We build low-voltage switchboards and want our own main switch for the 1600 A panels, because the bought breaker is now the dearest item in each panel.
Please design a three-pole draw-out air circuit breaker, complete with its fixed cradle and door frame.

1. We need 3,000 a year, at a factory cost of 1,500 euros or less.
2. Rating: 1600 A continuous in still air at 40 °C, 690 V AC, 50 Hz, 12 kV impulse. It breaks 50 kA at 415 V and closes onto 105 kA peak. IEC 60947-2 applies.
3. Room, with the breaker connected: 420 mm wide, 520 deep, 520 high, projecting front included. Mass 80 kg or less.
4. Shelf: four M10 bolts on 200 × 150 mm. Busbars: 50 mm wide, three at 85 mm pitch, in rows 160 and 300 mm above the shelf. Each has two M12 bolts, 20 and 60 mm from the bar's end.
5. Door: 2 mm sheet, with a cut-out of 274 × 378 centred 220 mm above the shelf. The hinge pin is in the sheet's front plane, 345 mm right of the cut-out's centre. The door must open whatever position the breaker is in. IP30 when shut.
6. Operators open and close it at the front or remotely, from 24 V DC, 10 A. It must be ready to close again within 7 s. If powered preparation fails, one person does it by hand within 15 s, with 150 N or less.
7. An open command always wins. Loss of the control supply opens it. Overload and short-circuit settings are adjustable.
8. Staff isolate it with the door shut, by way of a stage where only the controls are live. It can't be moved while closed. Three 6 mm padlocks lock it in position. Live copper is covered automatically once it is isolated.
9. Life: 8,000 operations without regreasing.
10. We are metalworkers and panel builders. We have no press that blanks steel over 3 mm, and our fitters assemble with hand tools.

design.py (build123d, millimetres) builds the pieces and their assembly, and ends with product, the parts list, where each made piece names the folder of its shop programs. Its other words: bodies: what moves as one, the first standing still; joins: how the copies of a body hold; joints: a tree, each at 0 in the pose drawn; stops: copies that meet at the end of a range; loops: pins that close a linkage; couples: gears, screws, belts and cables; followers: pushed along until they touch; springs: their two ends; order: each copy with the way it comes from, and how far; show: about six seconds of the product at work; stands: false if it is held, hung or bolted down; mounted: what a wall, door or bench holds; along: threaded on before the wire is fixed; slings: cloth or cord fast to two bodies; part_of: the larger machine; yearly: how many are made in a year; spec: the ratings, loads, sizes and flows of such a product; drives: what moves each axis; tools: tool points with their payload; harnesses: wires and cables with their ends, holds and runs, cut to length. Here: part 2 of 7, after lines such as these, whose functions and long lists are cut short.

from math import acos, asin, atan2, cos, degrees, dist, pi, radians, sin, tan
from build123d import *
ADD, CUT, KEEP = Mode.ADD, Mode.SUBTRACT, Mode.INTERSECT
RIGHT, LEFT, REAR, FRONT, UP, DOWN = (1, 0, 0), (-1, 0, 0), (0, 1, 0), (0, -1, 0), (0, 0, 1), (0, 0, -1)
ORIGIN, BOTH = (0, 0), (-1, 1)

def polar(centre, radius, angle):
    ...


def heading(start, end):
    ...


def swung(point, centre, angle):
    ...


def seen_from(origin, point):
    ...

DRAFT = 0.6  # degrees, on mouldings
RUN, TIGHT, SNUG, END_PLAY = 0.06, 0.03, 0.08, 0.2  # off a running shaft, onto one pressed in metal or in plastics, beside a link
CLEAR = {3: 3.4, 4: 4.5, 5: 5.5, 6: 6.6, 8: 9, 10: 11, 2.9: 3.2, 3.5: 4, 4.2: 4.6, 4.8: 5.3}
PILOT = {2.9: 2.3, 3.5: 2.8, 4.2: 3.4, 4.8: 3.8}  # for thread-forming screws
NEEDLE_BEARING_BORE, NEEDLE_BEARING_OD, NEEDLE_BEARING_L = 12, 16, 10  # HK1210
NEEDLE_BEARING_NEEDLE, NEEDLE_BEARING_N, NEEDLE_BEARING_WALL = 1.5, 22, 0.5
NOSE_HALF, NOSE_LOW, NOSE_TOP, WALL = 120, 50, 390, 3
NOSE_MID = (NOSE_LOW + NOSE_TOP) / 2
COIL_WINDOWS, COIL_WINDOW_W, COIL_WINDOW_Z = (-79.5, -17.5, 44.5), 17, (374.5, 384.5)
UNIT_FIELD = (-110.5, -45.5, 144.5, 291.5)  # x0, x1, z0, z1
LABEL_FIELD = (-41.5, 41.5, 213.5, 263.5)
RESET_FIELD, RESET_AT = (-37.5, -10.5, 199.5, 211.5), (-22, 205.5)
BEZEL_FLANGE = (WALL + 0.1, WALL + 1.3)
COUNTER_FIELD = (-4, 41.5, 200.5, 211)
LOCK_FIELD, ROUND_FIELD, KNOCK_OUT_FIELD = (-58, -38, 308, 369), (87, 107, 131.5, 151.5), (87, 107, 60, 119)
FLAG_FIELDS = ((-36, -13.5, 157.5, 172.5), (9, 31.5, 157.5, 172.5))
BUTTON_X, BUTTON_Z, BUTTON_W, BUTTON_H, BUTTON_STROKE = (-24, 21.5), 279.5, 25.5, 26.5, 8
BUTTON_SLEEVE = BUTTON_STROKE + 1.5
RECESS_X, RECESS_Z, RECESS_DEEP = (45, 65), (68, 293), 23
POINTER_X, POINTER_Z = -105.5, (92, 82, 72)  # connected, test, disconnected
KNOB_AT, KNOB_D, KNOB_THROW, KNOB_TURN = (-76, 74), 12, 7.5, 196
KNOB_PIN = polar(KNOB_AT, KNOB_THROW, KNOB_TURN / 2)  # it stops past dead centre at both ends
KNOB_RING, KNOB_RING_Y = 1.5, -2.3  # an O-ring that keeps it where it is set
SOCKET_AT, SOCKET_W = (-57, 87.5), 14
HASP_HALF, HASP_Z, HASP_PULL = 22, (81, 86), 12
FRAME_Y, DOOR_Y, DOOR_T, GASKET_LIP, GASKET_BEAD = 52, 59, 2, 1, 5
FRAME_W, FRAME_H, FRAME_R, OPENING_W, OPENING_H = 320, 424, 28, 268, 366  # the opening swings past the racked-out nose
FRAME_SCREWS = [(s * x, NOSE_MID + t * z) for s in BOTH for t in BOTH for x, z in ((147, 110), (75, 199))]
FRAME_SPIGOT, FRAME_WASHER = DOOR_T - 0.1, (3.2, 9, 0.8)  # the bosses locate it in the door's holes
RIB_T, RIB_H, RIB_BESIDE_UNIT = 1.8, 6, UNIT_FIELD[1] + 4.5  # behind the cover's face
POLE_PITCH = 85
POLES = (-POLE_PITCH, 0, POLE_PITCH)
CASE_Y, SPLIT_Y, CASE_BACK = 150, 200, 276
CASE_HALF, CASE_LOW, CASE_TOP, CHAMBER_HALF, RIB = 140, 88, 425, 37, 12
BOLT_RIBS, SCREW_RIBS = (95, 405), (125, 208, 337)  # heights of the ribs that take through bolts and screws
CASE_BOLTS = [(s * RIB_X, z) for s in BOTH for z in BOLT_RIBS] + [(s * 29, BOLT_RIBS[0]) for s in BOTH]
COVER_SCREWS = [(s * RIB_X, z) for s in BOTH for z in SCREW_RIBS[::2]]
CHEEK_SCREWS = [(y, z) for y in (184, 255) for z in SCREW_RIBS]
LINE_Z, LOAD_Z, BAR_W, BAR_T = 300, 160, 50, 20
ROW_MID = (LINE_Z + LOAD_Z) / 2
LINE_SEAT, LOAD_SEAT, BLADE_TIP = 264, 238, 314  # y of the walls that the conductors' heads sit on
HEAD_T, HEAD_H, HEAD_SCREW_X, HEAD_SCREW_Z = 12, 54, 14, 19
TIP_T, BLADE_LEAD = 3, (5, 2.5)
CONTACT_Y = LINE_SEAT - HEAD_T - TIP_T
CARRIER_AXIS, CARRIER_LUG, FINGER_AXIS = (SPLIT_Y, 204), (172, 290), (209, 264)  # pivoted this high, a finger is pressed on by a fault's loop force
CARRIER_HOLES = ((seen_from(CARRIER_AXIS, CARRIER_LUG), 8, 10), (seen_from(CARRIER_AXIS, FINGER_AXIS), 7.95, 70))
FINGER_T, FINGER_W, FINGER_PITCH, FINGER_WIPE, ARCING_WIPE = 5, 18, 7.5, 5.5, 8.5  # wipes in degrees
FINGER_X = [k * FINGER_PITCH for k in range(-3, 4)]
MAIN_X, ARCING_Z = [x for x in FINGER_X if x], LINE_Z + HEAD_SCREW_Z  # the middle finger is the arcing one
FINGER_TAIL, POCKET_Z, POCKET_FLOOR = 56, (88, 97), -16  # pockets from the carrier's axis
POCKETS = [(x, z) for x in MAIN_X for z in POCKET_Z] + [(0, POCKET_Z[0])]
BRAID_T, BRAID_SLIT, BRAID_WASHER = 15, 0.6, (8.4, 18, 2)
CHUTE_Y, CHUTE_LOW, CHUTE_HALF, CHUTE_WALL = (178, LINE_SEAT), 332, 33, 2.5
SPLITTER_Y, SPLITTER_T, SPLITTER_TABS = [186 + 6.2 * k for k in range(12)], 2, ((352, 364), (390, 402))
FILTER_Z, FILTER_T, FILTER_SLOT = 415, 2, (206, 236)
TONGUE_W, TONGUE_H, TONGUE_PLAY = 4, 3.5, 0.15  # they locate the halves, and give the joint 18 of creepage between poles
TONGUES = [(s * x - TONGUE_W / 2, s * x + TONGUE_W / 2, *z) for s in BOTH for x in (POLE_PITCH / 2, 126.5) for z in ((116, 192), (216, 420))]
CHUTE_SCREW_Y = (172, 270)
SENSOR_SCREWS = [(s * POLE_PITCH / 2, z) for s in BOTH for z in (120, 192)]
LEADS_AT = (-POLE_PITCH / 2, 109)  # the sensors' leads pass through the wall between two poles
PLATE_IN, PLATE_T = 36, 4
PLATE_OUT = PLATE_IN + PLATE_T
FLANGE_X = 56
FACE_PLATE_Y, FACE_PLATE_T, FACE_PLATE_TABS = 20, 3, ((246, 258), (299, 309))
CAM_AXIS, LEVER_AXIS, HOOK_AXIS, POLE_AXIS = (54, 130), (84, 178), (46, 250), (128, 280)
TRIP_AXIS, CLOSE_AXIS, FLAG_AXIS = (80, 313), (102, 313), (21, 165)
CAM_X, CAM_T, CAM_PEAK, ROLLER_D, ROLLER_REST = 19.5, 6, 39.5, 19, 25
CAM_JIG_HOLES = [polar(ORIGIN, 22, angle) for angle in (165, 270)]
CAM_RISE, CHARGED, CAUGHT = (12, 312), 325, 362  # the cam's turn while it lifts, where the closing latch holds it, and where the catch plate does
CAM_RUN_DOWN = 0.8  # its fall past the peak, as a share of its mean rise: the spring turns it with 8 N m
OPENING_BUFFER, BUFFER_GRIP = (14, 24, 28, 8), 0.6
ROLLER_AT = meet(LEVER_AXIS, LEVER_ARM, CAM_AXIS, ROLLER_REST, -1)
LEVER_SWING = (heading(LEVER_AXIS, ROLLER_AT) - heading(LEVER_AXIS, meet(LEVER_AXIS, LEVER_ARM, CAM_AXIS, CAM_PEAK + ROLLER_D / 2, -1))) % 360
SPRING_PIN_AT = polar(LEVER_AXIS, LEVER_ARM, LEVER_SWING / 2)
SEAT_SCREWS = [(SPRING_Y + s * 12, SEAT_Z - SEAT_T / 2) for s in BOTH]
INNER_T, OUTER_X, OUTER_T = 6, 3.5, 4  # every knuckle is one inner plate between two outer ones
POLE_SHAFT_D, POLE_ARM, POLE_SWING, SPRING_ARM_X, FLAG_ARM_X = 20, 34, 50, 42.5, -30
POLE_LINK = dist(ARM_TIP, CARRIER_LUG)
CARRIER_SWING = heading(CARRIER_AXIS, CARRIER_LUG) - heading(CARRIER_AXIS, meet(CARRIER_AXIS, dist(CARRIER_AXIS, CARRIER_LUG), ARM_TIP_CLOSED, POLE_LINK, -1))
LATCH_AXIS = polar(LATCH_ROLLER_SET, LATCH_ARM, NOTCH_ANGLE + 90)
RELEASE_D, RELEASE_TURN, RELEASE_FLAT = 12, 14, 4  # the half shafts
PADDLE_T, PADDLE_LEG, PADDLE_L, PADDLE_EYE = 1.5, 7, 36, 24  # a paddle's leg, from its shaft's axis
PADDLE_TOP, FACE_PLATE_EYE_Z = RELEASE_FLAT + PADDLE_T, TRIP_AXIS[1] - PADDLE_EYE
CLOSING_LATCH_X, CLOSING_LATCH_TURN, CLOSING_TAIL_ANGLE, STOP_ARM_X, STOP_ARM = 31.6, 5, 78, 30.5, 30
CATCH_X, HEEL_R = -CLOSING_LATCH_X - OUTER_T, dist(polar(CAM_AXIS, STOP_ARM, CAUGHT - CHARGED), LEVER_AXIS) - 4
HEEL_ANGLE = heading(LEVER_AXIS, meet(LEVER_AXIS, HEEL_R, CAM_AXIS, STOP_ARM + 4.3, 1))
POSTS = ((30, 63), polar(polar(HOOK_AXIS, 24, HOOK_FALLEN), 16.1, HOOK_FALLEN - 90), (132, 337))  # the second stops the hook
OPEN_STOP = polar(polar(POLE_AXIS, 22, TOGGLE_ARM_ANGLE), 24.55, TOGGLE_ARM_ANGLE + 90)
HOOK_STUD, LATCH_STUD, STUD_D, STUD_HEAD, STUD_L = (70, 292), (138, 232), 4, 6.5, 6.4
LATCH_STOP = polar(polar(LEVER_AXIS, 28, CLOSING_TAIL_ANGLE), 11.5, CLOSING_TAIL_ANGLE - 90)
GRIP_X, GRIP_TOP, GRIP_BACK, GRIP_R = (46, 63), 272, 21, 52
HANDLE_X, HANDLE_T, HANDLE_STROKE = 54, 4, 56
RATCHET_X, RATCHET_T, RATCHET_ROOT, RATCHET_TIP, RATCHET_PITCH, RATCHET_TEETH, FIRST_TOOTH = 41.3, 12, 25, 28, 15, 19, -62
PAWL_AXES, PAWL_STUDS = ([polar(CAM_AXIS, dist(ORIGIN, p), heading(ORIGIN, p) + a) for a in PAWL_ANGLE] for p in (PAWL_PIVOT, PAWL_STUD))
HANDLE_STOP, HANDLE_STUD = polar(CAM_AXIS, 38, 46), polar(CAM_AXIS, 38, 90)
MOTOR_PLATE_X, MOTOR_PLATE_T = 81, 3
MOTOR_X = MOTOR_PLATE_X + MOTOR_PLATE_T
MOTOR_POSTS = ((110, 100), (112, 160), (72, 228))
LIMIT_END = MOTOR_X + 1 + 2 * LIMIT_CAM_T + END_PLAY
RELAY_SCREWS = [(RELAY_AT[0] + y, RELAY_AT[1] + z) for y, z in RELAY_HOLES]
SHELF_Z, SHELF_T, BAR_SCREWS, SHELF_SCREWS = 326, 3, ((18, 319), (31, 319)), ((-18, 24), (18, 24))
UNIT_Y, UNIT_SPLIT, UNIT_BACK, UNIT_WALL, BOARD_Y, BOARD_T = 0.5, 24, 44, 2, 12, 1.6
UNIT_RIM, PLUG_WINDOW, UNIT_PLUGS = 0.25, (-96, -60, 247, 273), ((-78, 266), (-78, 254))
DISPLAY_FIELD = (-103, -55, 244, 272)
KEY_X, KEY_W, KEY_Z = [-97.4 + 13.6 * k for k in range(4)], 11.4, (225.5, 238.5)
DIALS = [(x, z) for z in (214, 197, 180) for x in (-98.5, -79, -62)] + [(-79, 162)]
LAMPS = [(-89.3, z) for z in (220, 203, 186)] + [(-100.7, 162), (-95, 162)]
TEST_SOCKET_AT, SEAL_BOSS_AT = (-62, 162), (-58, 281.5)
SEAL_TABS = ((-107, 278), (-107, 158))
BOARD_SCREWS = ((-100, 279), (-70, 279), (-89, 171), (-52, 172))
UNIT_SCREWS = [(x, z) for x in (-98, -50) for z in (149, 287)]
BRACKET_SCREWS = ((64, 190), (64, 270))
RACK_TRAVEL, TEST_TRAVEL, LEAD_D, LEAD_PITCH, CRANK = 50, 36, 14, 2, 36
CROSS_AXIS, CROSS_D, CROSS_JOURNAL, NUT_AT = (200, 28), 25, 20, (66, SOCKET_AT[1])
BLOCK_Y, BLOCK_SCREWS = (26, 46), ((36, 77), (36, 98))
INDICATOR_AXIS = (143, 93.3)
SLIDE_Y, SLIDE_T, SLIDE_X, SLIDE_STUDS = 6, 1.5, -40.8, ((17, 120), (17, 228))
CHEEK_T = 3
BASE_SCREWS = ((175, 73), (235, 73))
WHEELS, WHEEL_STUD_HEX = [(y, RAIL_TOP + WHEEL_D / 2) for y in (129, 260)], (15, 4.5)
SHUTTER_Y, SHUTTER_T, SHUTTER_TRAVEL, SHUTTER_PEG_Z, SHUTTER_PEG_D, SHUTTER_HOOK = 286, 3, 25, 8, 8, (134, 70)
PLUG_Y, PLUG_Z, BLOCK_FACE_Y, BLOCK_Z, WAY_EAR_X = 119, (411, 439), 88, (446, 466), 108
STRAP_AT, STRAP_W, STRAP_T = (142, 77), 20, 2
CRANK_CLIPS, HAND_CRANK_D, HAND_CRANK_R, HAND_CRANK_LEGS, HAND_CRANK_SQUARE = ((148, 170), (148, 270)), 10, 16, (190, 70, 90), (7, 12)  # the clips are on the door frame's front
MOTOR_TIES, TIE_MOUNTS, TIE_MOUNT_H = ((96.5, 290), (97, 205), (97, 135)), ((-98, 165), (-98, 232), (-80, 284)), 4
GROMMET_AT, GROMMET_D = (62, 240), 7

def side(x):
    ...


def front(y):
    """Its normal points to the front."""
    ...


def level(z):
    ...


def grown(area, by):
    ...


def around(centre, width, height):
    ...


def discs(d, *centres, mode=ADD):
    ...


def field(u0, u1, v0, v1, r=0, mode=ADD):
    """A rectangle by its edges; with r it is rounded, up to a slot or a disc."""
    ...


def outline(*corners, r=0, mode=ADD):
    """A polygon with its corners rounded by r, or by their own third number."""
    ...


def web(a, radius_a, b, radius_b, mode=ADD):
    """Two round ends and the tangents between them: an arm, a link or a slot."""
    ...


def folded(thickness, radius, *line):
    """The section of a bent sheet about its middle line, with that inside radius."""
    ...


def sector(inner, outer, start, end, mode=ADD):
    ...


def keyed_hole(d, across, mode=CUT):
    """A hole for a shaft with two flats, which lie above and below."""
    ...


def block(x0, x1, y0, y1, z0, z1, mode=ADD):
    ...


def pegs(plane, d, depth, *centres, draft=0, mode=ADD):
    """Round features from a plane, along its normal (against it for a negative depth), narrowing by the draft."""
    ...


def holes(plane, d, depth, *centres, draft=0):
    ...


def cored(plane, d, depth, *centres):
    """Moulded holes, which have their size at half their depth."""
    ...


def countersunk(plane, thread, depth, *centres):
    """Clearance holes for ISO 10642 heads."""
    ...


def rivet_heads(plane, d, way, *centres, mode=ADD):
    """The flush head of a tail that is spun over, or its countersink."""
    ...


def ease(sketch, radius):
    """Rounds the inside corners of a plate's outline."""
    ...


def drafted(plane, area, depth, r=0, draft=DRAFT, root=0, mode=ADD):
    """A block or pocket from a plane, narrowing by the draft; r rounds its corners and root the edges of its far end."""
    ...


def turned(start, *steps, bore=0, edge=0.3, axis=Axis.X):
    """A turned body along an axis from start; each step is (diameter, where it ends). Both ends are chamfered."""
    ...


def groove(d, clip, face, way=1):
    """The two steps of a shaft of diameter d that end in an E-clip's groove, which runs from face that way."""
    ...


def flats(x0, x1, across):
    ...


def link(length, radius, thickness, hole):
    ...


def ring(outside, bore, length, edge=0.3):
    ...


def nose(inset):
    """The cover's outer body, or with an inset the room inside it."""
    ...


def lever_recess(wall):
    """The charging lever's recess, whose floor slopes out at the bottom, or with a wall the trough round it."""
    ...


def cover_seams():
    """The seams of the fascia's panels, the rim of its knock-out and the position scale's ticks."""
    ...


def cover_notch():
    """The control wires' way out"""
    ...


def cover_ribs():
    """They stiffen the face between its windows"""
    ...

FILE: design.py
def make_front_cover():
    hasp_slot = grown((-HASP_HALF, HASP_HALF, *HASP_Z), 0.25)
    with BuildPart() as cover:
        add(nose(0))
        with BuildSketch(front(CASE_Y)):  # screwing flange
            field(1 - CASE_HALF, CASE_HALF - 1, SCREW_RIBS[0] - 14, SCREW_RIBS[2] + 14, r=5)
            discs(CLEAR[4.8], *COVER_SCREWS, mode=CUT)
        extrude(amount=WALL)
        add(nose(WALL), mode=CUT)
        add(lever_recess(2.5))
        for rib in cover_ribs():
            drafted(front(WALL), rib, -RIB_H, draft=1)
        for x in BUTTON_X:  # sleeves guide the buttons over their whole stroke
            button = around((x, BUTTON_Z), BUTTON_W, BUTTON_H)
            drafted(front(WALL), grown(button, 2.1), WALL - BUTTON_SLEEVE, r=3.5, draft=1)
            drafted(front(BUTTON_SLEEVE), grown(button, 0.38), BUTTON_SLEEVE + 1, r=1.9, mode=CUT)
        drafted(front(-6), (-HASP_HALF - 2.5, HASP_HALF + 2.5, HASP_Z[0] - 2.5, HASP_Z[1] + 6.5), -8)  # the hasp's guide
        pegs(front(-5), KNOB_D + 6, -3.4, KNOB_AT)  # the seat of the knob's ring
        holes(front(-1.6), KNOB_D + 1.8 * KNOB_RING, KNOB_RING, KNOB_AT)
        add(lever_recess(0), mode=CUT)
        block(RECESS_X[0] + 0.4, RECESS_X[1] - 0.4, RECESS_DEEP - 1, RECESS_DEEP + 4, 84, GRIP_TOP + 2, CUT)  # the cover goes on over the lever
        with BuildSketch(front(4)):
            for x in COIL_WINDOWS:
                field(x - COIL_WINDOW_W / 2, x + COIL_WINDOW_W / 2, *COIL_WINDOW_Z, r=0.8)
            for window in (grown(UNIT_FIELD, 0.4), grown(RESET_FIELD, 0.25), *FLAG_FIELDS, around(SOCKET_AT, SOCKET_W, SOCKET_W)):
                field(*window, r=1.2)
            for blank, r in ((LOCK_FIELD, 8), (ROUND_FIELD, 8), (COUNTER_FIELD, 1)):
                field(*grown(blank, -2), r=r)
            field(*around((POINTER_X, POINTER_Z[1]), 2.2, 25))
            discs(KNOB_D + 0.4, KNOB_AT)
        extrude(amount=14, mode=CUT)
        drafted(front(-10), grown(hasp_slot, 0.1), -14, mode=CUT)
        drafted(front(-10), grown((*hasp_slot[:3], HASP_Z[1] + 4), 0.1), -8, mode=CUT)  # finger room over the hasp
        with BuildSketch(front(0.6)):
            for blank, r in ((LOCK_FIELD, 11), (ROUND_FIELD, 11), (COUNTER_FIELD, 1)):
                field(*grown(blank, 0.4), r=r)
        extrude(amount=4, mode=CUT)
        with BuildSketch(front(0.2)):
            field(*grown(LABEL_FIELD, 0.3), r=1.3)
        extrude(amount=1, mode=CUT)
        add(cover_seams(), mode=CUT)
        add(cover_notch(), mode=CUT)
    return cover.part


def blanking_plate(area, r, proud):
    with BuildPart() as blank:
        with BuildSketch(front(0.6)):
            field(*area, r=r)
        extrude(amount=0.6 + proud)
        chamfer(blank.faces().sort_by(Axis.Y)[0].edges(), 0.4)
        with BuildSketch(front(0.6)):  # spigot
            field(*grown(area, SNUG / 2 - 2), r=r)
            field(*grown(area, -3.2), r=r, mode=CUT)
        extrude(amount=-2.8)
    return blank.part


def make_lock_blank():
    return blanking_plate(LOCK_FIELD, 10, 1)


def make_round_blank():
    return blanking_plate(ROUND_FIELD, 10, 0.8)


def make_counter_blank():
    return blanking_plate(COUNTER_FIELD, 1, 0.8)


def make_rating_plate():
    with BuildPart() as plate:
        with BuildSketch(front(0.2)):
            field(*LABEL_FIELD, r=1)
        extrude(amount=0.3)
    return plate.part


def make_door_frame():
    """For a door cut-out of 274 x 378 and eight holes of 6.5 in sheet of 2."""
    outer, opening = around((0, NOSE_MID), FRAME_W, FRAME_H), around((0, NOSE_MID), OPENING_W, OPENING_H)
    with BuildPart() as frame:
        drafted(front(DOOR_Y), outer, DOOR_Y - FRAME_Y, r=FRAME_R, draft=1)
        fillet(frame.faces().sort_by(Axis.Y)[0].edges(), 3.5)
        drafted(front(DOOR_Y), grown(outer, -3), 4, r=FRAME_R - 3, draft=3, root=1.5, mode=CUT)
        pegs(front(FRAME_Y + 3), 7, -4, *FRAME_SCREWS, *CRANK_CLIPS, draft=1)
        pegs(front(DOOR_Y), 6, -FRAME_SPIGOT, *FRAME_SCREWS)
        holes(front(DOOR_Y + FRAME_SPIGOT), PILOT[2.9], 7.7, *FRAME_SCREWS)
        holes(front(FRAME_Y), PILOT[3.5], FRAME_Y - DOOR_Y, *CRANK_CLIPS)
        drafted(front(FRAME_Y), opening, -4, r=3, draft=0, mode=CUT)
        drafted(front(FRAME_Y), grown(opening, 0.4), -0.4, r=3.4, draft=45, mode=CUT)
    return frame.part


def make_door_gasket():
    """A crowned lip that closes the gap round the nose; its flange is glued behind the frame."""
    opening, nose_rim = around((0, NOSE_MID), OPENING_W, OPENING_H), (-NOSE_HALF, NOSE_HALF, NOSE_LOW, NOSE_TOP)
    with BuildPart() as gasket:
        for less, bead, mode in ((0, 0, ADD), (GASKET_LIP, GASKET_BEAD, CUT)):  # a groove behind lets its bead fold aside as the door swings
            with BuildSketch(front(FRAME_Y + 3), mode=Mode.PRIVATE) as band:
                field(*grown(opening, -0.1 - less), r=2.9 - less)
                field(*grown(nose_rim, 1.2 + bead), r=5.5 + bead, mode=CUT)
            lip = extrude(band.sketch, 4 - less, mode=Mode.PRIVATE)
            add(lip.fillet(2.6 - less, lip.faces().sort_by(Axis.Y)[0].edges()), mode=mode)
        with BuildSketch(front(FRAME_Y + 3)):
            field(*grown(opening, 8), r=8)
            field(*grown(opening, -0.1 - GASKET_LIP), r=2.9 - GASKET_LIP, mode=CUT)
        extrude(amount=FRAME_Y + 3 - DOOR_Y)
    return gasket.part


def make_button():
    face = around(ORIGIN, BUTTON_W, BUTTON_H)
    back = FACE_PLATE_Y - BUTTON_STROKE
    with BuildPart() as button:
        drafted(front(back), face, back + 0.5, r=1.6)
        fillet(button.faces().sort_by(Axis.Y)[0].edges(), 1)
        drafted(front(back), grown(face, -2), back - 2, r=1, root=0.6, mode=CUT)
        pegs(front(2), 9, -6, ORIGIN, draft=1)
        holes(front(2), 4.95, -6, ORIGIN)
    return button.part


def push_rod(end):
    with BuildPart() as rod:
        turned(2, *groove(5, 4, FACE_PLATE_Y + FACE_PLATE_T), (5, end), axis=Axis.Y)
    return rod.part


def make_open_rod():
    return push_rod(TRIP_AXIS[0] + PADDLE_LEG)


def make_close_rod():
    return push_rod(CLOSE_AXIS[0] - PADDLE_LEG - PADDLE_T)


def make_reset_bezel():
    with BuildPart() as bezel:
        drafted(front(BEZEL_FLANGE[0]), RESET_FIELD, BEZEL_FLANGE[0] + 1, r=1.6, draft=1)
        drafted(front(BEZEL_FLANGE[1]), grown(RESET_FIELD, 1.5), BEZEL_FLANGE[1] - BEZEL_FLANGE[0], r=3, draft=1)  # the cover traps it
        drafted(front(BEZEL_FLANGE[1]), grown(RESET_FIELD, -1.5), BEZEL_FLANGE[1] - 1, r=0.8, draft=1, mode=CUT)
        pegs(front(1), 11.5, -4.5, RESET_AT, draft=DRAFT)
        holes(front(5.5), 7.4, 7, RESET_AT)
        holes(front(5.5), 9 - SNUG, 3, RESET_AT)
    return bezel.part


def make_reset_switch():
    with BuildPart() as switch:
        turned(2.5, (9, 16), (12, FACE_PLATE_Y), (8, 30), axis=Axis.Y)
        holes(front(2.5), 7.1, -8, ORIGIN)
    return switch.part


def make_reset_button():
    with BuildPart() as button:
        turned(-2.5, (7, 8.5), edge=0.8, axis=Axis.Y)
    return button.part


def make_padlock_hasp():
    """Pulled out for a padlock, its tooth stands under the socket shutter and bars the crank."""
    back = POSTS[0][0] - 6
    with BuildPart() as hasp:
        with BuildSketch(level(HASP_Z[0])):
            with BuildLine():
                ThreePointArc((-HASP_HALF, -9), (0, -16), (HASP_HALF, -9))
                Polyline((HASP_HALF, -9), (HASP_HALF, back), (-30, back), (-30, 2 + HASP_PULL), (-HASP_HALF, 2 + HASP_PULL), (-HASP_HALF, -9))
            make_face()
        extrude(amount=HASP_Z[1] - HASP_Z[0], taper=DRAFT)
        drafted(level(HASP_Z[1]), (-15, 15, -6, 1), HASP_Z[0] - HASP_Z[1], r=3.5, mode=CUT)  # three shackles of 6
        drafted(level(HASP_Z[1]), (-13, 13, -12, -8.5), -2, r=1.5, draft=3, mode=CUT)
        drafted(level(HASP_Z[0]), (-19, 19, 4, 18), 2, r=2, draft=3, mode=CUT)
        drafted(level(HASP_Z[0]), (-6, 6, back - 4, back), POSTS[0][1] - HASP_Z[0] - 2)  # stops on the frame's post
    return hasp.part


def make_shutter_knob():
    with BuildPart() as knob:
        pegs(front(-3), KNOB_D, 5.5, ORIGIN, draft=DRAFT)
        pegs(front(SLIDE_Y - 0.2), 21, SLIDE_Y - 0.2 + 1.3, ORIGIN, draft=DRAFT)
        pegs(front(-1.3), KNOB_D, 1.7, ORIGIN)
        holes(front(SLIDE_Y), 7.5, SLIDE_Y + 4, ORIGIN, draft=1)
        holes(front(SLIDE_Y), 15.5, 4.8, ORIGIN, draft=1)
        pegs(front(SLIDE_Y - 4.8), 4.3, -4.6, seen_from(KNOB_AT, KNOB_PIN), draft=DRAFT)
        pegs(front(SLIDE_Y - 0.2), 4, -3, seen_from(KNOB_AT, KNOB_PIN))  # crank pin
        block(-0.8, 0.8, -9, -6.7, -KNOB_D, KNOB_D, CUT)
    return knob.part


def make_knob_ring():
    with BuildPart() as seal:
        Torus((KNOB_D + KNOB_RING) / 2, KNOB_RING / 2)
    return seal.part


def make_pointer():
    with BuildPart() as pointer:
        drafted(front(-8.3), around((POINTER_X, POINTER_Z[0]), 9, 5), 3, r=1.2, draft=2)
        drafted(front(-8.3), around((POINTER_X, POINTER_Z[0]), SLIDE_T - SNUG, 2.6), 2, draft=0, mode=CUT)
    return pointer.part


# ---- Trip unit
def make_unit_case():
    inside = UNIT_Y + UNIT_WALL
    with BuildPart() as case:
        drafted(front(UNIT_SPLIT), grown(UNIT_FIELD, UNIT_RIM), UNIT_SPLIT - UNIT_Y, r=2)
        drafted(front(UNIT_SPLIT), grown(UNIT_FIELD, UNIT_RIM - UNIT_WALL), UNIT_SPLIT - inside, r=1, mode=CUT)
        pegs(front(inside), 6.4, inside - UNIT_SPLIT, *UNIT_SCREWS, draft=DRAFT)
        holes(front(UNIT_SPLIT), PILOT[2.9] + 0.1, UNIT_SPLIT - inside, *UNIT_SCREWS, draft=DRAFT)
        pegs(front(inside), 6, inside - BOARD_Y, *BOARD_SCREWS, draft=DRAFT)
        holes(front(BOARD_Y), PILOT[2.9], 9, *BOARD_SCREWS)
        for z in (KEY_Z[0] - 1.4, KEY_Z[1] + 1.4):  # ribs that hold the keypad on the board
            drafted(front(inside), (KEY_X[0] - 7, KEY_X[-1] + 7, z - 0.85, z + 0.85), inside + 1.5 - BOARD_Y)
        with BuildSketch(front(inside)):
            field(*DISPLAY_FIELD, r=0.8)
            for x in KEY_X:
                field(*grown((x - KEY_W / 2, x + KEY_W / 2, *KEY_Z), 0.25), r=1.7)
            for tab in SEAL_TABS:
                field(*around(tab, 1.6, 8))
            discs(6, *DIALS)
            discs(3.2, *LAMPS)
            discs(13.4, TEST_SOCKET_AT)
        extrude(amount=UNIT_WALL, mode=CUT)
        with BuildSketch(front(UNIT_Y)):
            discs(11, SEAL_BOSS_AT)
            discs(9.4, SEAL_BOSS_AT, mode=CUT)
            field(*around(SEAL_BOSS_AT, 1.2, 7))
            for z in (279, 164):  # catches for a sealing window
                field(*around((UNIT_FIELD[1] - 2.5, z), 1.8, 10))
            with Locations(*DIALS), PolarLocations(4.9, 8):  # the dials' ticks
                Rectangle(1.4, 0.6)
        extrude(amount=-0.4, mode=CUT)
    return case.part


def make_unit_lid():
    depth = UNIT_BACK + UNIT_WALL - UNIT_SPLIT
    with BuildPart() as lid:
        drafted(front(UNIT_SPLIT), grown(UNIT_FIELD, UNIT_RIM), -depth, r=2)
        drafted(front(UNIT_SPLIT), grown(UNIT_FIELD, UNIT_RIM - UNIT_WALL), UNIT_WALL - depth, r=1, mode=CUT)
        pegs(front(UNIT_BACK), 6.8, depth - UNIT_WALL, *UNIT_SCREWS, draft=DRAFT)
        cored(front(UNIT_SPLIT), CLEAR[2.9] + 0.2, -depth, *UNIT_SCREWS)
        drafted(front(UNIT_BACK), PLUG_WINDOW, -UNIT_WALL, r=3, mode=CUT)
    return lid.part


def make_unit_bracket():
    y = UNIT_BACK + UNIT_WALL
    with BuildPart() as bracket:
        with BuildSketch(level(UNIT_FIELD[2] - 1)):
            folded(2, 2, (UNIT_FIELD[0], y + 1), (-PLATE_OUT - 1, y + 1), (-PLATE_OUT - 1, 73))
        extrude(amount=UNIT_FIELD[3] - UNIT_FIELD[2] + 2)
        holes(front(y), CLEAR[2.9], -2, *UNIT_SCREWS)
        holes(side(-PLATE_OUT), CLEAR[5], -2, *BRACKET_SCREWS)
        holes(side(-PLATE_OUT), GROMMET_D + 5, -2, GROMMET_AT)
        drafted(front(y), grown(PLUG_WINDOW, 3), -2, r=5, draft=0, mode=CUT)
    return bracket.part


def make_tie_mount():
    with BuildPart() as mount:
        block(-6.5, 6.5, -6.5, 6.5, 0, 1)
        block(-3.5, 3.5, -3.5, 3.5, 1, TIE_MOUNT_H)
        for x, y in ((2, 4), (4, 2)):
            block(-x, x, -y, y, 1, TIE_MOUNT_H - 1, mode=CUT)
    return mount.part


def make_grommet():
    with BuildPart() as grommet:
        turned(-PLATE_OUT - 1.2, (GROMMET_D + 3, -PLATE_OUT), (GROMMET_D, -PLATE_IN), (GROMMET_D + 1.2, 1.2 - PLATE_IN), bore=2.6, edge=0.5)
    return grommet.part


def make_trip_board():
    """Its own x and y are the product's x and z; the parts face the front."""
    with BuildPart() as board:
        with BuildSketch():
            field(UNIT_FIELD[0] + 2.7, UNIT_FIELD[1] - 2.7, 153.5, 283, r=1)
            discs(CLEAR[2.9], *BOARD_SCREWS, mode=CUT)
        extrude(amount=BOARD_T)
    return board.part


def make_display():
    with BuildPart() as display:
        drafted(front(BOARD_Y), grown(DISPLAY_FIELD, 2), BOARD_Y - UNIT_Y - UNIT_WALL - 0.1, draft=0)
        drafted(front(BOARD_Y), grown(DISPLAY_FIELD, -0.3), BOARD_Y - UNIT_Y - 0.6, draft=0)
    return display.part


def make_keypad():
    with BuildPart() as keypad:
        drafted(front(BOARD_Y), (KEY_X[0] - 7.5, KEY_X[-1] + 7.5, KEY_Z[0] - 2, KEY_Z[1] + 2), 1.5, r=2)
        for x in KEY_X:
            key = (x - KEY_W / 2, x + KEY_W / 2, *KEY_Z)
            drafted(front(BOARD_Y - 1.5), grown(key, 0.1), BOARD_Y - 1, r=1.6)
            drafted(front(BOARD_Y), grown(key, -1.4), BOARD_Y - 2, r=1, mode=CUT)
            pegs(front(2), 4, 3 - BOARD_Y, (x, sum(KEY_Z) / 2), draft=DRAFT)  # carries the carbon pill
    return keypad.part


def make_dial_switch():
    with BuildPart() as switch:
        block(-5, 5, BOARD_Y - 6, BOARD_Y, -5, 5)
        holes(front(BOARD_Y - 6), 5.6, -4, ORIGIN)
    return switch.part


def make_dial():
    with BuildPart() as dial:
        turned(0, (5.5, BOARD_Y - 2), axis=Axis.Y)
        block(-0.45, 0.45, 0, 1.2, -2, 3, CUT)
    return dial.part


def make_lamp():
    with BuildPart() as lamp:
        turned(0, (2.9, 4), (3.8, BOARD_Y), edge=0.5, axis=Axis.Y)
    return lamp.part


def make_test_socket():
    with BuildPart() as socket:
        turned(-0.5, (13, BOARD_Y), edge=0.6, axis=Axis.Y)
        for s in BOTH:
            drafted(front(-0.5), around((s * 3.3, 0.8), 2.8, 4.6), -9, r=1.4, draft=0, mode=CUT)
    return socket.part


def make_seal_tab():
    with BuildPart() as tab:
        drafted(front(UNIT_Y), around(ORIGIN, 4, 12), 1.4, r=1.2, draft=3)
        drafted(front(UNIT_Y), around(ORIGIN, 1.6 + SNUG, 8), -UNIT_WALL, draft=0)
    return tab.part


# ---- Case and poles
def case_features(face_y):
    """What both halves share. They part at SPLIT_Y; slides form the ribbed sides and the top."""
    depth = SPLIT_Y - face_y
    with BuildSketch(side(-CASE_HALF), mode=Mode.PRIVATE) as section:
        outline((SPLIT_Y, CASE_LOW), (face_y, CASE_LOW + abs(depth) * tan(radians(DRAFT))), (face_y, CASE_TOP), (SPLIT_Y, CASE_TOP))
    extrude(section.sketch, 2 * CASE_HALF)
    y0, y1 = sorted((SPLIT_Y, face_y))
    ribs = sorted(BOLT_RIBS + SCREW_RIBS)
    for s in BOTH:
        for low, high in zip(ribs, ribs[1:]):
            drafted(side(s * CASE_HALF), (y0 + 6, y1 - 6, low + RIB / 2, high - RIB / 2), -s * 11, r=4, draft=2, mode=CUT)
    for x in POLES:
        holes(side(x - 41), 16, 82, CARRIER_AXIS)  # the carrier's bearing pockets


def case_holes(face_y):
    """Slender holes are drilled, as the charge would bend their core pins: plane, size, depth and centres."""
    y0, y1 = sorted((SPLIT_Y, face_y))
    return [*[(front(y), 7, s * (y1 - y0 + 2) / 2, *CASE_BOLTS, LEADS_AT) for y, s in zip((y0, y1), BOTH)],
            (level(CASE_TOP), PILOT[4.2], -10.5, *[(x, y) for x in POLES for y in CHUTE_SCREW_Y if y0 < y < y1]),
            *[(side(s * CASE_HALF), PILOT[4.8], -s * 14.5, *[p for p in CHEEK_SCREWS if y0 < p[0] < y1]) for s in BOTH]]


def each_pole():
    return Locations(*[(x, 0, 0) for x in POLES])


def chambers(to_y, low, high, half=CHAMBER_HALF, from_y=SPLIT_Y):
    with each_pole():
        drafted(front(from_y), (-half, half, low, high), from_y - to_y, r=3, mode=CUT)


def front_case_moulding():
    with BuildPart() as case:
        case_features(CASE_Y)
        chambers(CHUTE_Y[0], 102, CASE_TOP + 10)
        chambers(CASE_Y + 6, SCREW_RIBS[1] + RIB / 2, SCREW_RIBS[2] - RIB / 2, half=CHAMBER_HALF - 0.5)
        for low, high in ((102, 119), (131, 202), (343, 413)):  # coring
            chambers(CHUTE_Y[0] - 11, low, high, from_y=CASE_Y)
        chambers(CASE_Y - 1, 262, 326, half=12, from_y=CASE_Y + 7)  # the links' way through
        cored(front(CASE_Y), 7, -27, *[(s * POLE_PITCH / 2, z) for s in BOTH for z in SCREW_RIBS[::2]])  # where ribs cross
        cored(front(CASE_Y), 6, -27, *[p for p in CASE_BOLTS if p[1] == max(BOLT_RIBS)])
        for s in BOTH:  # saddles that shut the pole shaft into the side plates' slots
            drafted(front(CASE_Y), around((s * (PLATE_IN + 0.5), POLE_AXIS[1]), 7, 18), CASE_Y - POLE_AXIS[0] - 6, r=1)
        holes(side(-PLATE_OUT - 2), POLE_SHAFT_D + 0.2, 2 * PLATE_OUT + 4, POLE_AXIS)
        for tongue in TONGUES:
            drafted(front(SPLIT_Y), grown(tongue, TONGUE_PLAY), TONGUE_H + 2 * TONGUE_PLAY, r=1.5, draft=3, mode=CUT)
    return case.part


FRONT_CASE_HOLES = [*case_holes(CASE_Y),
                    (front(CASE_Y), PILOT[4.8], -23, *[(s * FLANGE_X, z) for s in BOTH for z in SCREW_RIBS]),
                    (front(CASE_Y), PILOT[4.8], -15, *COVER_SCREWS),
                    (front(CASE_Y), PILOT[4.2], -12, *[(s * WAY_EAR_X, PLUG_Z[0] + 8) for s in BOTH])]


def make_front_case():
    with BuildPart() as case:
        add(front_case_moulding())
        for pattern in FRONT_CASE_HOLES:
            holes(*pattern)
    return case.part


def rear_case_moulding():
    with BuildPart() as case:
        case_features(CASE_BACK)
        chambers(LOAD_SEAT, 102, CASE_TOP + 10)
        chambers(LINE_SEAT, 208, CASE_TOP + 10, half=CHAMBER_HALF - 0.5)
        chambers(LOAD_SEAT + 8, 102, 198, from_y=CASE_BACK)  # the current sensors' pockets
        with each_pole():
            for s in BOTH:  # the arc chutes' ledges
                drafted(front(LINE_SEAT), around((s * 35, CHUTE_LOW - 4), 8, 8), LINE_SEAT - SPLIT_Y)
        for z, seat, back in ((LINE_Z, LINE_SEAT, CASE_BACK), (LOAD_Z, LOAD_SEAT, LOAD_SEAT + 8)):
            with each_pole():
                drafted(front(seat), grown(around((0, z), BAR_W, BAR_T), 0.4), seat - back, mode=CUT)
            countersunk(front(back), 6, back - seat, *[(x + s * HEAD_SCREW_X, z - HEAD_SCREW_Z) for x in POLES for s in BOTH])
        drafted(front(CASE_BACK), around((0, LEADS_AT[1]), 2 * POLE_PITCH, 7), 16, mode=CUT)
        for tongue in TONGUES:
            drafted(front(SPLIT_Y), tongue, TONGUE_H, r=1.5, draft=3)
    return case.part


REAR_CASE_HOLES = [*case_holes(CASE_BACK), (front(CASE_BACK), PILOT[3.5], 13, *SENSOR_SCREWS)]


def make_rear_case():
    with BuildPart() as case:
        add(rear_case_moulding())
        for pattern in REAR_CASE_HOLES:
            holes(*pattern)
    return case.part


def conductor(seat, front_thread, front_z):
    """A T of copper: the head is screwed to the case, the stem is the blade for the cradle's cluster."""
    face, half = seat - HEAD_T, BAR_T / 2
    upper = [(face, HEAD_H / 2), (seat, HEAD_H / 2), (seat, half), (BLADE_TIP - BLADE_LEAD[0], half), (BLADE_TIP, half - BLADE_LEAD[1], 1)]
    with BuildPart() as bar:
        with BuildSketch(side(-BAR_W / 2)):
            outline(*upper, *[(c[0], -c[1], *c[2:]) for c in reversed(upper)])
        extrude(amount=BAR_W)
        holes(front(seat), 6, HEAD_T, *[(s * HEAD_SCREW_X, -HEAD_SCREW_Z) for s in BOTH])
        holes(front(face), front_thread, -18, *[(s * HEAD_SCREW_X, front_z) for s in BOTH])
    return bar.part


def make_line_conductor():
    return conductor(LINE_SEAT, 4, HEAD_SCREW_Z)


def make_load_conductor():
    return conductor(LOAD_SEAT, 8, 0)


def make_fixed_contact():
    with BuildPart() as contact:
        block(-BAR_W / 2, BAR_W / 2, CONTACT_Y, CONTACT_Y + TIP_T, -9, 9)
    return contact.part


def make_arcing_plate():
    with BuildPart() as plate:
        block(-8, 8, CONTACT_Y - TIP_T, CONTACT_Y, -7, 7)
    return plate.part


def make_arc_runner():
    """Its foot carries the arcing plate; its horn leads the arc up behind the splitters."""
    y = CONTACT_Y + TIP_T / 2
    with BuildPart() as runner:
        with BuildSketch(side(-BAR_W / 2)):
            folded(TIP_T, 4, (y, 11), (y, 33), (LINE_SEAT - 2.5, 44), (LINE_SEAT - 2.5, 105))
        extrude(amount=BAR_W)
        countersunk(front(CONTACT_Y), 4, -TIP_T, *[(s * HEAD_SCREW_X, HEAD_SCREW_Z) for s in BOTH])
    return runner.part


def carrier_moulding():
    lug = seen_from(CARRIER_AXIS, CARRIER_LUG)
    with BuildPart() as carrier:
        for s in BOTH:  # legs
            for depth in (18, -18):
                drafted(front(0), around((s * 29.5, 46), 8, 116), depth)
        drafted(front(-5.5), (-28, 28, 68, 102), 14.5)  # spring block
        drafted(front(-5.5), (-28, 28, 10, 70), 5)  # gas shield
        drafted(front(0), (-28, 28, 5, 14), 10.5)  # the ledge that stops the fingers' tails
        for x in FINGER_X[1:]:  # fins that seal and guide between the fingers, and back their pin
            drafted(front(-5.5), around((x - FINGER_PITCH / 2, 54), 2.1, 44), -10.4)
        drafted(front(-20), around((0, lug[1]), INNER_T, 18), 15)
        for s in BOTH:
            pegs(side(s * 33), 20, s * 3.3, ORIGIN)
            pegs(side(s * 33), 15.7, s * 7.2, ORIGIN)
            pegs(side(s * 40.2), 15.7, s * 0.3, ORIGIN, draft=87)
        holes(front(-5.5), 5.5, -5.5 - POCKET_FLOOR, *POCKETS, draft=DRAFT)
    return carrier.part


def make_carrier():
    with BuildPart() as carrier:
        add(carrier_moulding())
        for place, d, length in CARRIER_HOLES:
            holes(side(-length / 2), d, length, place)
    return carrier.part


def on_finger(y, z, wipe):
    """The point of a finger that lies at y, z when the pole is closed."""
    pin = swung(FINGER_AXIS, CARRIER_AXIS, -CARRIER_SWING)
    return swung(seen_from(pin, (y, z)), ORIGIN, CARRIER_SWING - wipe)


def pole_finger(*head):
    with BuildPart() as finger:
        with BuildSketch(side(-FINGER_T / 2)):
            outline(*[(s * FINGER_W / 2, -FINGER_TAIL, 1) for s in BOTH], *head)
            discs(8.2, ORIGIN, mode=CUT)
        extrude(amount=FINGER_T)
    return finger.part


def make_contact_finger():
    half, pad = FINGER_W / 2, CONTACT_Y - TIP_T
    return pole_finger((half + 4, 0, 20), (*on_finger(pad, LINE_Z - 8, FINGER_WIPE), 2.5), (*on_finger(pad, LINE_Z + 9, FINGER_WIPE), 2), (-half, 52, 3))


def make_arcing_finger():
    """Makes first and breaks last, with the main tips 3.5 apart; its horn hands the arc to the splitters."""
    half, pad = FINGER_W / 2, CONTACT_Y - 2 * TIP_T
    return pole_finger((half + 4, 0, 20), *[(*on_finger(pad, ARCING_Z + s * 8, ARCING_WIPE), 2.5) for s in BOTH], (2 - half, 80, 2.5), (2 - half, 42, 5), (-half, 33, 5))


def make_contact_tip():
    with BuildPart() as tip:
        block(-FINGER_T / 2, FINGER_T / 2, 0, TIP_T, -5, 5)
        chamfer(tip.faces().sort_by(Axis.Y)[-1].edges().filter_by(Axis.X), 1)
    return tip.part


def make_arcing_tip():
    with BuildPart() as tip:
        block(-FINGER_T / 2, FINGER_T / 2, 0, TIP_T, -6, 6)
        chamfer(tip.faces().sort_by(Axis.Y)[-1].edges().filter_by(Axis.X), 1.5)
    return tip.part


def make_finger_pin():
    with BuildPart() as pin:
        turned(-33, (8, 33))
    return pin.part


def make_braid():
    """A strand of copper braid for each main finger, so that each seats by its own springs; one pressed foot joins them on the load conductor."""
    top, foot = (FINGER_AXIS[0], FINGER_AXIS[1] - FINGER_TAIL), LOAD_SEAT - HEAD_T - BRAID_T / 2
    with BuildPart() as braid:
        with BuildSketch(side(-BAR_W / 2)):
            folded(BRAID_T, 3, top, (top[0], top[1] - 9), (foot, LOAD_Z + 18), (foot, LOAD_Z - 12))
        extrude(amount=BAR_W)
        holes(front(foot + BRAID_T / 2), CLEAR[8], BRAID_T, *[(s * HEAD_SCREW_X, LOAD_Z) for s in BOTH])
        with GridLocations(FINGER_PITCH, 0, len(MAIN_X), 1):
            block(-BRAID_SLIT / 2, BRAID_SLIT / 2, SPLIT_Y, LOAD_SEAT, LOAD_Z + 13, top[1], CUT)
        block(-FINGER_PITCH / 2, FINGER_PITCH / 2, SPLIT_Y, LOAD_SEAT, LOAD_Z + 13, top[1], CUT)
    return braid.part


def make_current_sensor():
    with BuildPart() as sensor:
        with BuildSketch(front(CASE_BACK)):
            field(*around(ORIGIN, 72, 66), r=10)
            field(*grown(around(ORIGIN, BAR_W, BAR_T), 0.25), mode=CUT)
        extrude(amount=CASE_BACK - LOAD_SEAT - 8)
    return sensor.part


def make_sensor_cover():
    with BuildPart() as cover:
        with BuildSketch(front(CASE_BACK)):
            field(-127, 127, 104, 204, r=4)
            for x in POLES:
                field(*grown(around((x, LOAD_Z), BAR_W, BAR_T), 0.6), r=1.5, mode=CUT)
            discs(CLEAR[3.5], *SENSOR_SCREWS, mode=CUT)
        extrude(amount=-2)
    return cover.part


def make_splitter():
    with BuildPart() as splitter:
        with BuildSketch(front(0)):
            field(-CHUTE_HALF, CHUTE_HALF, 342, 410, r=1)
            for low, high in SPLITTER_TABS:
                field(-CHUTE_HALF - CHUTE_WALL, CHUTE_HALF + CHUTE_WALL, low - SNUG / 2, high + SNUG / 2)
            outline((-27, 341), (27, 341), (3, 372), (2, 384, 1.5), (-2, 384, 1.5), (-3, 372), mode=CUT)  # draws the arc in
        extrude(amount=-SPLITTER_T)
    return splitter.part


def make_chute_wall():
    with BuildPart() as wall:
        with BuildSketch(side(0)):
            field(CHUTE_Y[0] + 0.5, CHUTE_Y[1] - 0.5, CHUTE_LOW, CASE_TOP, r=2)
            for y in SPLITTER_Y:
                for low, high in SPLITTER_TABS:
                    field(y, y + SPLITTER_T, low, high, mode=CUT)
            field(*FILTER_SLOT, FILTER_Z, FILTER_Z + FILTER_T + 0.1, mode=CUT)
        extrude(amount=CHUTE_WALL)
    return wall.part


def make_chute_filter():
    """A pierced baffle that cools the gas."""
    with BuildPart() as baffle:
        with BuildSketch(level(FILTER_Z)) as plate:
            field(-CHUTE_HALF, CHUTE_HALF, CHUTE_Y[0] + 1, CHUTE_Y[1] - 1, r=2)
            field(-CHUTE_HALF - CHUTE_WALL, CHUTE_HALF + CHUTE_WALL, FILTER_SLOT[0] + 1.7, FILTER_SLOT[1] - 1.7)
            ease(plate, 1.6)
            with Locations((0, sum(CHUTE_Y) / 2)), GridLocations(10, 10, 6, 7):
                Circle(2.5, mode=CUT)
        extrude(amount=FILTER_T)
    return baffle.part


def make_chute_cover():
    with BuildPart() as cover:
        drafted(level(CASE_TOP), (-41, 41, CHUTE_SCREW_Y[0] - 6, CHUTE_SCREW_Y[1] + 6), 7, r=4, draft=2)
        for k in range(8):
            for s in BOTH:
                drafted(level(CASE_TOP), around((s * 15.5, CHUTE_Y[0] + 11.5 + 9 * k), 26, 4.5), 7, r=1.5, draft=2, mode=CUT)
        holes(level(CASE_TOP), CLEAR[4.2], 7, *[(0, y) for y in CHUTE_SCREW_Y])
    return cover.part


def make_pole_link():
    return link(POLE_LINK, 7.5, OUTER_T, 8)


def make_cheek():
    """The breaker's side plate: it carries the wheels and the cross shaft, and its spear opens the shutters."""
    dwell = SHUTTER_PEG_Z + SHUTTER_TRAVEL - SHUTTER_PEG_D / 2
    ramp = BLADE_TIP - SHUTTER_T / 2
    spear = [(CASE_BACK, dwell, 3), (ramp, dwell, 2), (ramp + 24, 2, 1)]
    with BuildPart() as cheek:
        with BuildSketch(side(0)):
            outline((116, 40), (170, 40), (180, 10), (220, 10), (230, 40), (CASE_BACK, 40), *[(y, ROW_MID - z, r) for y, z, r in spear],
                    *[(y, ROW_MID + z, r) for y, z, r in reversed(spear)], (CASE_BACK, 398), (CASE_Y, 398), (CASE_Y, 110), (116, 76), r=5)
            discs(CROSS_JOURNAL, CROSS_AXIS, mode=CUT)
            discs(8.1, *WHEELS, mode=CUT)
            discs(6, STRAP_AT, mode=CUT)
            field(207, 267, 356, 382, r=13, mode=CUT)  # for a hand or a sling
            discs(CLEAR[4.8], *CHEEK_SCREWS, mode=CUT)
            discs(CLEAR[5], *BASE_SCREWS, mode=CUT)
        extrude(amount=CHEEK_T)
    return cheek.part


def make_base_plate():
    """The case stands on it; it ties the cheeks together and bonds them."""
    x, z = CASE_HALF - CHEEK_T / 2, CASE_LOW - CHEEK_T / 2
    with BuildPart() as base:
        with BuildSketch(front(CASE_BACK)):
            folded(CHEEK_T, CHEEK_T, (-x, 65), (-x, z), (x, z), (x, 65))
        extrude(amount=CASE_BACK - CASE_Y - 6)
        holes(side(-CASE_HALF), 5, 2 * CASE_HALF, *BASE_SCREWS)
    return base.part

# ---- Stored-energy mechanism
def side_plate(hand):
    """A plate of the mechanism's frame, with three feet bent outward; hand is -1 on the left."""
    outer, inner, middle = side(hand * PLATE_OUT), side(hand * PLATE_IN), hand * (PLATE_IN + PLATE_T / 2)
    heel = CASE_Y - 2 * PLATE_T - 3
    with BuildPart() as plate:
        with BuildSketch(outer):
            outline((10, 54), (CASE_Y, 54), (CASE_Y, SCREW_RIBS[2] + 11, 0), (122.5, SCREW_RIBS[2] + 11), (122.5, SHELF_Z, 0), (10, SHELF_Z, 2), r=4)
            for z in SCREW_RIBS:
                field(heel, CASE_Y + 5, z - 15, z + 15, r=1.5, mode=CUT)
            web(POLE_AXIS, POLE_SHAFT_D / 2, (CASE_Y + 5, POLE_AXIS[1]), POLE_SHAFT_D / 2, CUT)
            for low, high in FACE_PLATE_TABS:
                field(*grown((FACE_PLATE_Y, FACE_PLATE_Y + FACE_PLATE_T, low, high), 0.1), mode=CUT)
            discs(22, CAM_AXIS, mode=CUT)
            discs(NEEDLE_BEARING_OD, TRIP_AXIS, mode=CUT)
            discs(12, LEVER_AXIS, CLOSE_AXIS, mode=CUT)
            discs(10, OPEN_STOP, mode=CUT)
            discs(8, HOOK_AXIS, mode=CUT)
            discs(6, LATCH_AXIS, mode=CUT)
            discs(5.1, FLAG_AXIS, mode=CUT)
            if hand < 0:
                web(NUT_AT, 4.05, (NUT_AT[0] + RACK_TRAVEL, NUT_AT[1]), 4.05, CUT)
                discs(5, *BRACKET_SCREWS, INDICATOR_AXIS, mode=CUT)
                discs(4, *SLIDE_STUDS, mode=CUT)
                discs(GROMMET_D, GROMMET_AT, mode=CUT)
                field(45, 67, 308, SHELF_Z + 5, r=2, mode=CUT)  # the trip paddle's way through
                field(0, FACE_PLATE_Y + 0.5, BUTTON_Z - 15, BUTTON_Z + 15, r=1.5, mode=CUT)
            else:
                discs(10, HANDLE_STOP, mode=CUT)
                discs(6, *MOTOR_POSTS, mode=CUT)
                discs(5, PAWL_AXES[0], mode=CUT)
                discs(6, STRAP_AT, mode=CUT)
                discs(3, *RELAY_SCREWS, mode=CUT)
                field(111.5, 122.5, CLOSE_AXIS[1] + RELEASE_FLAT, SHELF_Z + 5, r=1, mode=CUT)  # the close paddle rests in it
                discs(3, HOOK_STUD, LATCH_STUD, LATCH_STOP, PAWL_STUDS[0], mode=CUT)
        extrude(amount=-hand * PLATE_T)
        for z in SCREW_RIBS:
            with BuildSketch(level(z - 11)):
                folded(PLATE_T, PLATE_T, (middle, heel), (middle, CASE_Y - PLATE_T / 2), (hand * (FLANGE_X + 9), CASE_Y - PLATE_T / 2))
            extrude(amount=22)
        holes(front(CASE_Y), CLEAR[4.8], PLATE_T, *[(hand * FLANGE_X, z) for z in SCREW_RIBS])
        countersunk(outer, 5, -hand * PLATE_T, *POSTS, *SEAT_SCREWS)
        countersunk(outer, 4, -hand * PLATE_T, *BAR_SCREWS)
        rivet_heads(inner, 10, hand, OPEN_STOP, mode=CUT)
        if hand < 0:
            countersunk(inner, 5, -PLATE_T, *BLOCK_SCREWS)
            rivet_heads(inner, 5, -1, INDICATOR_AXIS, mode=CUT)
        else:
            for d, *places in ((10, HANDLE_STOP), (6, *MOTOR_POSTS), (5, PAWL_AXES[0]), (3, PAWL_STUDS[0])):
                rivet_heads(inner, d, 1, *places, mode=CUT)
            rivet_heads(outer, 3, -1, HOOK_STUD, LATCH_STUD, LATCH_STOP, mode=CUT)
    return plate.part


def make_left_plate():
    return side_plate(-1)


def make_right_plate():
    return side_plate(1)


def make_frame_post():
    with BuildPart() as post:
        turned(-PLATE_IN, (12, PLATE_IN))
        for s in BOTH:
            holes(side(s * PLATE_IN), 5, -s * 15, ORIGIN)
    return post.part


def make_top_bar():
    with BuildPart() as bar:
        block(-PLATE_IN, PLATE_IN, 12, 37, SHELF_Z - 14, SHELF_Z)
        for s in BOTH:
            holes(side(s * PLATE_IN), 4, -s * 11, *BAR_SCREWS)
        holes(level(SHELF_Z), 4, -14, *SHELF_SCREWS)
    return bar.part


def make_face_plate():
    """Guides the push rods; its tabs sit in the side plates."""
    with BuildPart() as plate:
        with BuildSketch(front(FACE_PLATE_Y)):
            outline((-29, 198), (PLATE_IN, 198), (PLATE_IN, 311), (-PLATE_IN, 311), (-PLATE_IN, 216), (-29, 216), r=1.5)
            for low, high in FACE_PLATE_TABS:
                field(0.5 - PLATE_OUT, PLATE_OUT - 0.5, low, high)
            discs(5.2, *[(x, BUTTON_Z) for x in BUTTON_X], mode=CUT)
            discs(2, *[(x, FACE_PLATE_EYE_Z) for x in BUTTON_X], mode=CUT)
            discs(8.2, RESET_AT, mode=CUT)
        extrude(amount=-FACE_PLATE_T)
    return plate.part


def make_cam_shaft():
    with BuildPart() as shaft:
        turned(-PLATE_OUT - 1, (18 - RUN, -34.8), (22 - RUN, 34.8), (18 - RUN, HANDLE_X - END_PLAY), (15 - RUN, MOTOR_PLATE_X - 0.5),
               *groove(12 - RUN, 9, LIMIT_END), (12 - RUN, LIMIT_END + 3.8))
        for s in BOTH:
            flats(s * CAM_X, s * 34.8, 18.4)
        flats(RATCHET_X, HANDLE_X - END_PLAY, 15.4)
        flats(MOTOR_X + 1, LIMIT_END + 3.8, 9.9)
        add(make_shaft_key(), mode=CUT)
    return shaft.part


def make_cam_bush():
    with BuildPart() as bush:
        turned(-1, (27, 0), (22 + TIGHT, PLATE_T), bore=18, edge=0.2)
    return bush.part


def roller_on_cam(turn):
    """The roller's centre as the cam sees it. The lift eases as the spring stiffens, and falls past the peak, so that the spring drives the cam onto its latch."""
    share = (turn - CAM_RISE[0]) / (CAM_RISE[1] - CAM_RISE[0])
    lift = share * (1.4 - 0.4 * share) if share <= 1 else 1 - CAM_RUN_DOWN * (share - 1)
    return swung(seen_from(CAM_AXIS, swung(ROLLER_AT, LEVER_AXIS, -LEVER_SWING * lift)), ORIGIN, -turn)


def cam_point(turn):
    return polar(roller_on_cam(turn), ROLLER_D / 2, heading(roller_on_cam(turn - 0.5), roller_on_cam(turn + 0.5)) - 90)


def make_cam():
    """Its base lies below the roller at rest, so that the closing stroke ends on the buffer."""
    rest, crest = roller_on_cam(0), cam_point(CHARGED + 3)
    hollow = ROLLER_D / 2 + 0.1
    flank = heading(rest, crest) + degrees(acos(hollow / dist(rest, crest)))
    rise = [cam_point(a) for a in (0, *range(25, CAM_RISE[1] - 5, 20), CAM_RISE[1] - 1)]
    with BuildPart() as cam:
        with BuildSketch(side(0)) as plate:
            with BuildLine():
                Spline(*rise)
                ThreePointArc(rise[-1], cam_point(CHARGED - 5), crest)
                Line(crest, polar(rest, hollow, flank))
                ThreePointArc(polar(rest, hollow, flank), polar(rest, hollow, flank + 18), rise[0])
            make_face()
            fillet(plate.vertices().sort_by_distance((*crest, 0))[0], 1)
            keyed_hole(22, 18.5)
            discs(CLEAR[6], *CAM_JIG_HOLES, mode=CUT)
        extrude(amount=CAM_T, dir=RIGHT)
    return cam.part


def make_cam_spacer():
    return ring(28, 22.1, 4.6)


def make_stop_arm():
    """One lands on the closing latch when the spring is charged, the other on the catch plate during the closing stroke."""
    with BuildPart() as arm:
        with BuildSketch(side(0)):
            web(ORIGIN, 15, polar(ORIGIN, STOP_ARM, -CHARGED), 4)
            keyed_hole(22, 18.5)
        extrude(amount=OUTER_T)
    return arm.part


def make_catch_plate():
    """Swings with the driving lever. Its heel bars the flung cam from its next rise until the lever is home."""
    pin = seen_from(LEVER_AXIS, SPRING_PIN_AT)
    with BuildPart() as catch:
        with BuildSketch(side(0)) as plate:
            web(ORIGIN, 12, pin, 9)
            sector(8, HEEL_R, HEEL_ANGLE, HEEL_ANGLE + LEVER_SWING + 2)
            ease(plate, 2)
            discs(14, ORIGIN, mode=CUT)
            discs(9, pin, mode=CUT)
        extrude(amount=OUTER_T)
    return catch.part


def make_buffer_core(bore, core, sleeve, length):
    return ring(core, bore - BUFFER_GRIP, length, 0)


def make_buffer_sleeve(bore, core, sleeve, length):
    return ring(sleeve, core, length)


def make_needle_bearing_cup():
    with BuildPart() as cup:
        Cylinder(NEEDLE_BEARING_OD / 2, NEEDLE_BEARING_L)
        fillet(cup.edges().filter_by(GeomType.CIRCLE), 0.8 * NEEDLE_BEARING_WALL)  # drawn and rolled over
        Cylinder(NEEDLE_BEARING_OD / 2 - NEEDLE_BEARING_WALL, NEEDLE_BEARING_L - 2 * NEEDLE_BEARING_WALL, mode=CUT)
        Cylinder(NEEDLE_BEARING_BORE / 2 + 0.2 * NEEDLE_BEARING_NEEDLE, NEEDLE_BEARING_L, mode=CUT)  # the lips keep the cage in
    return Pos(0, 0, NEEDLE_BEARING_L / 2) * cup.part
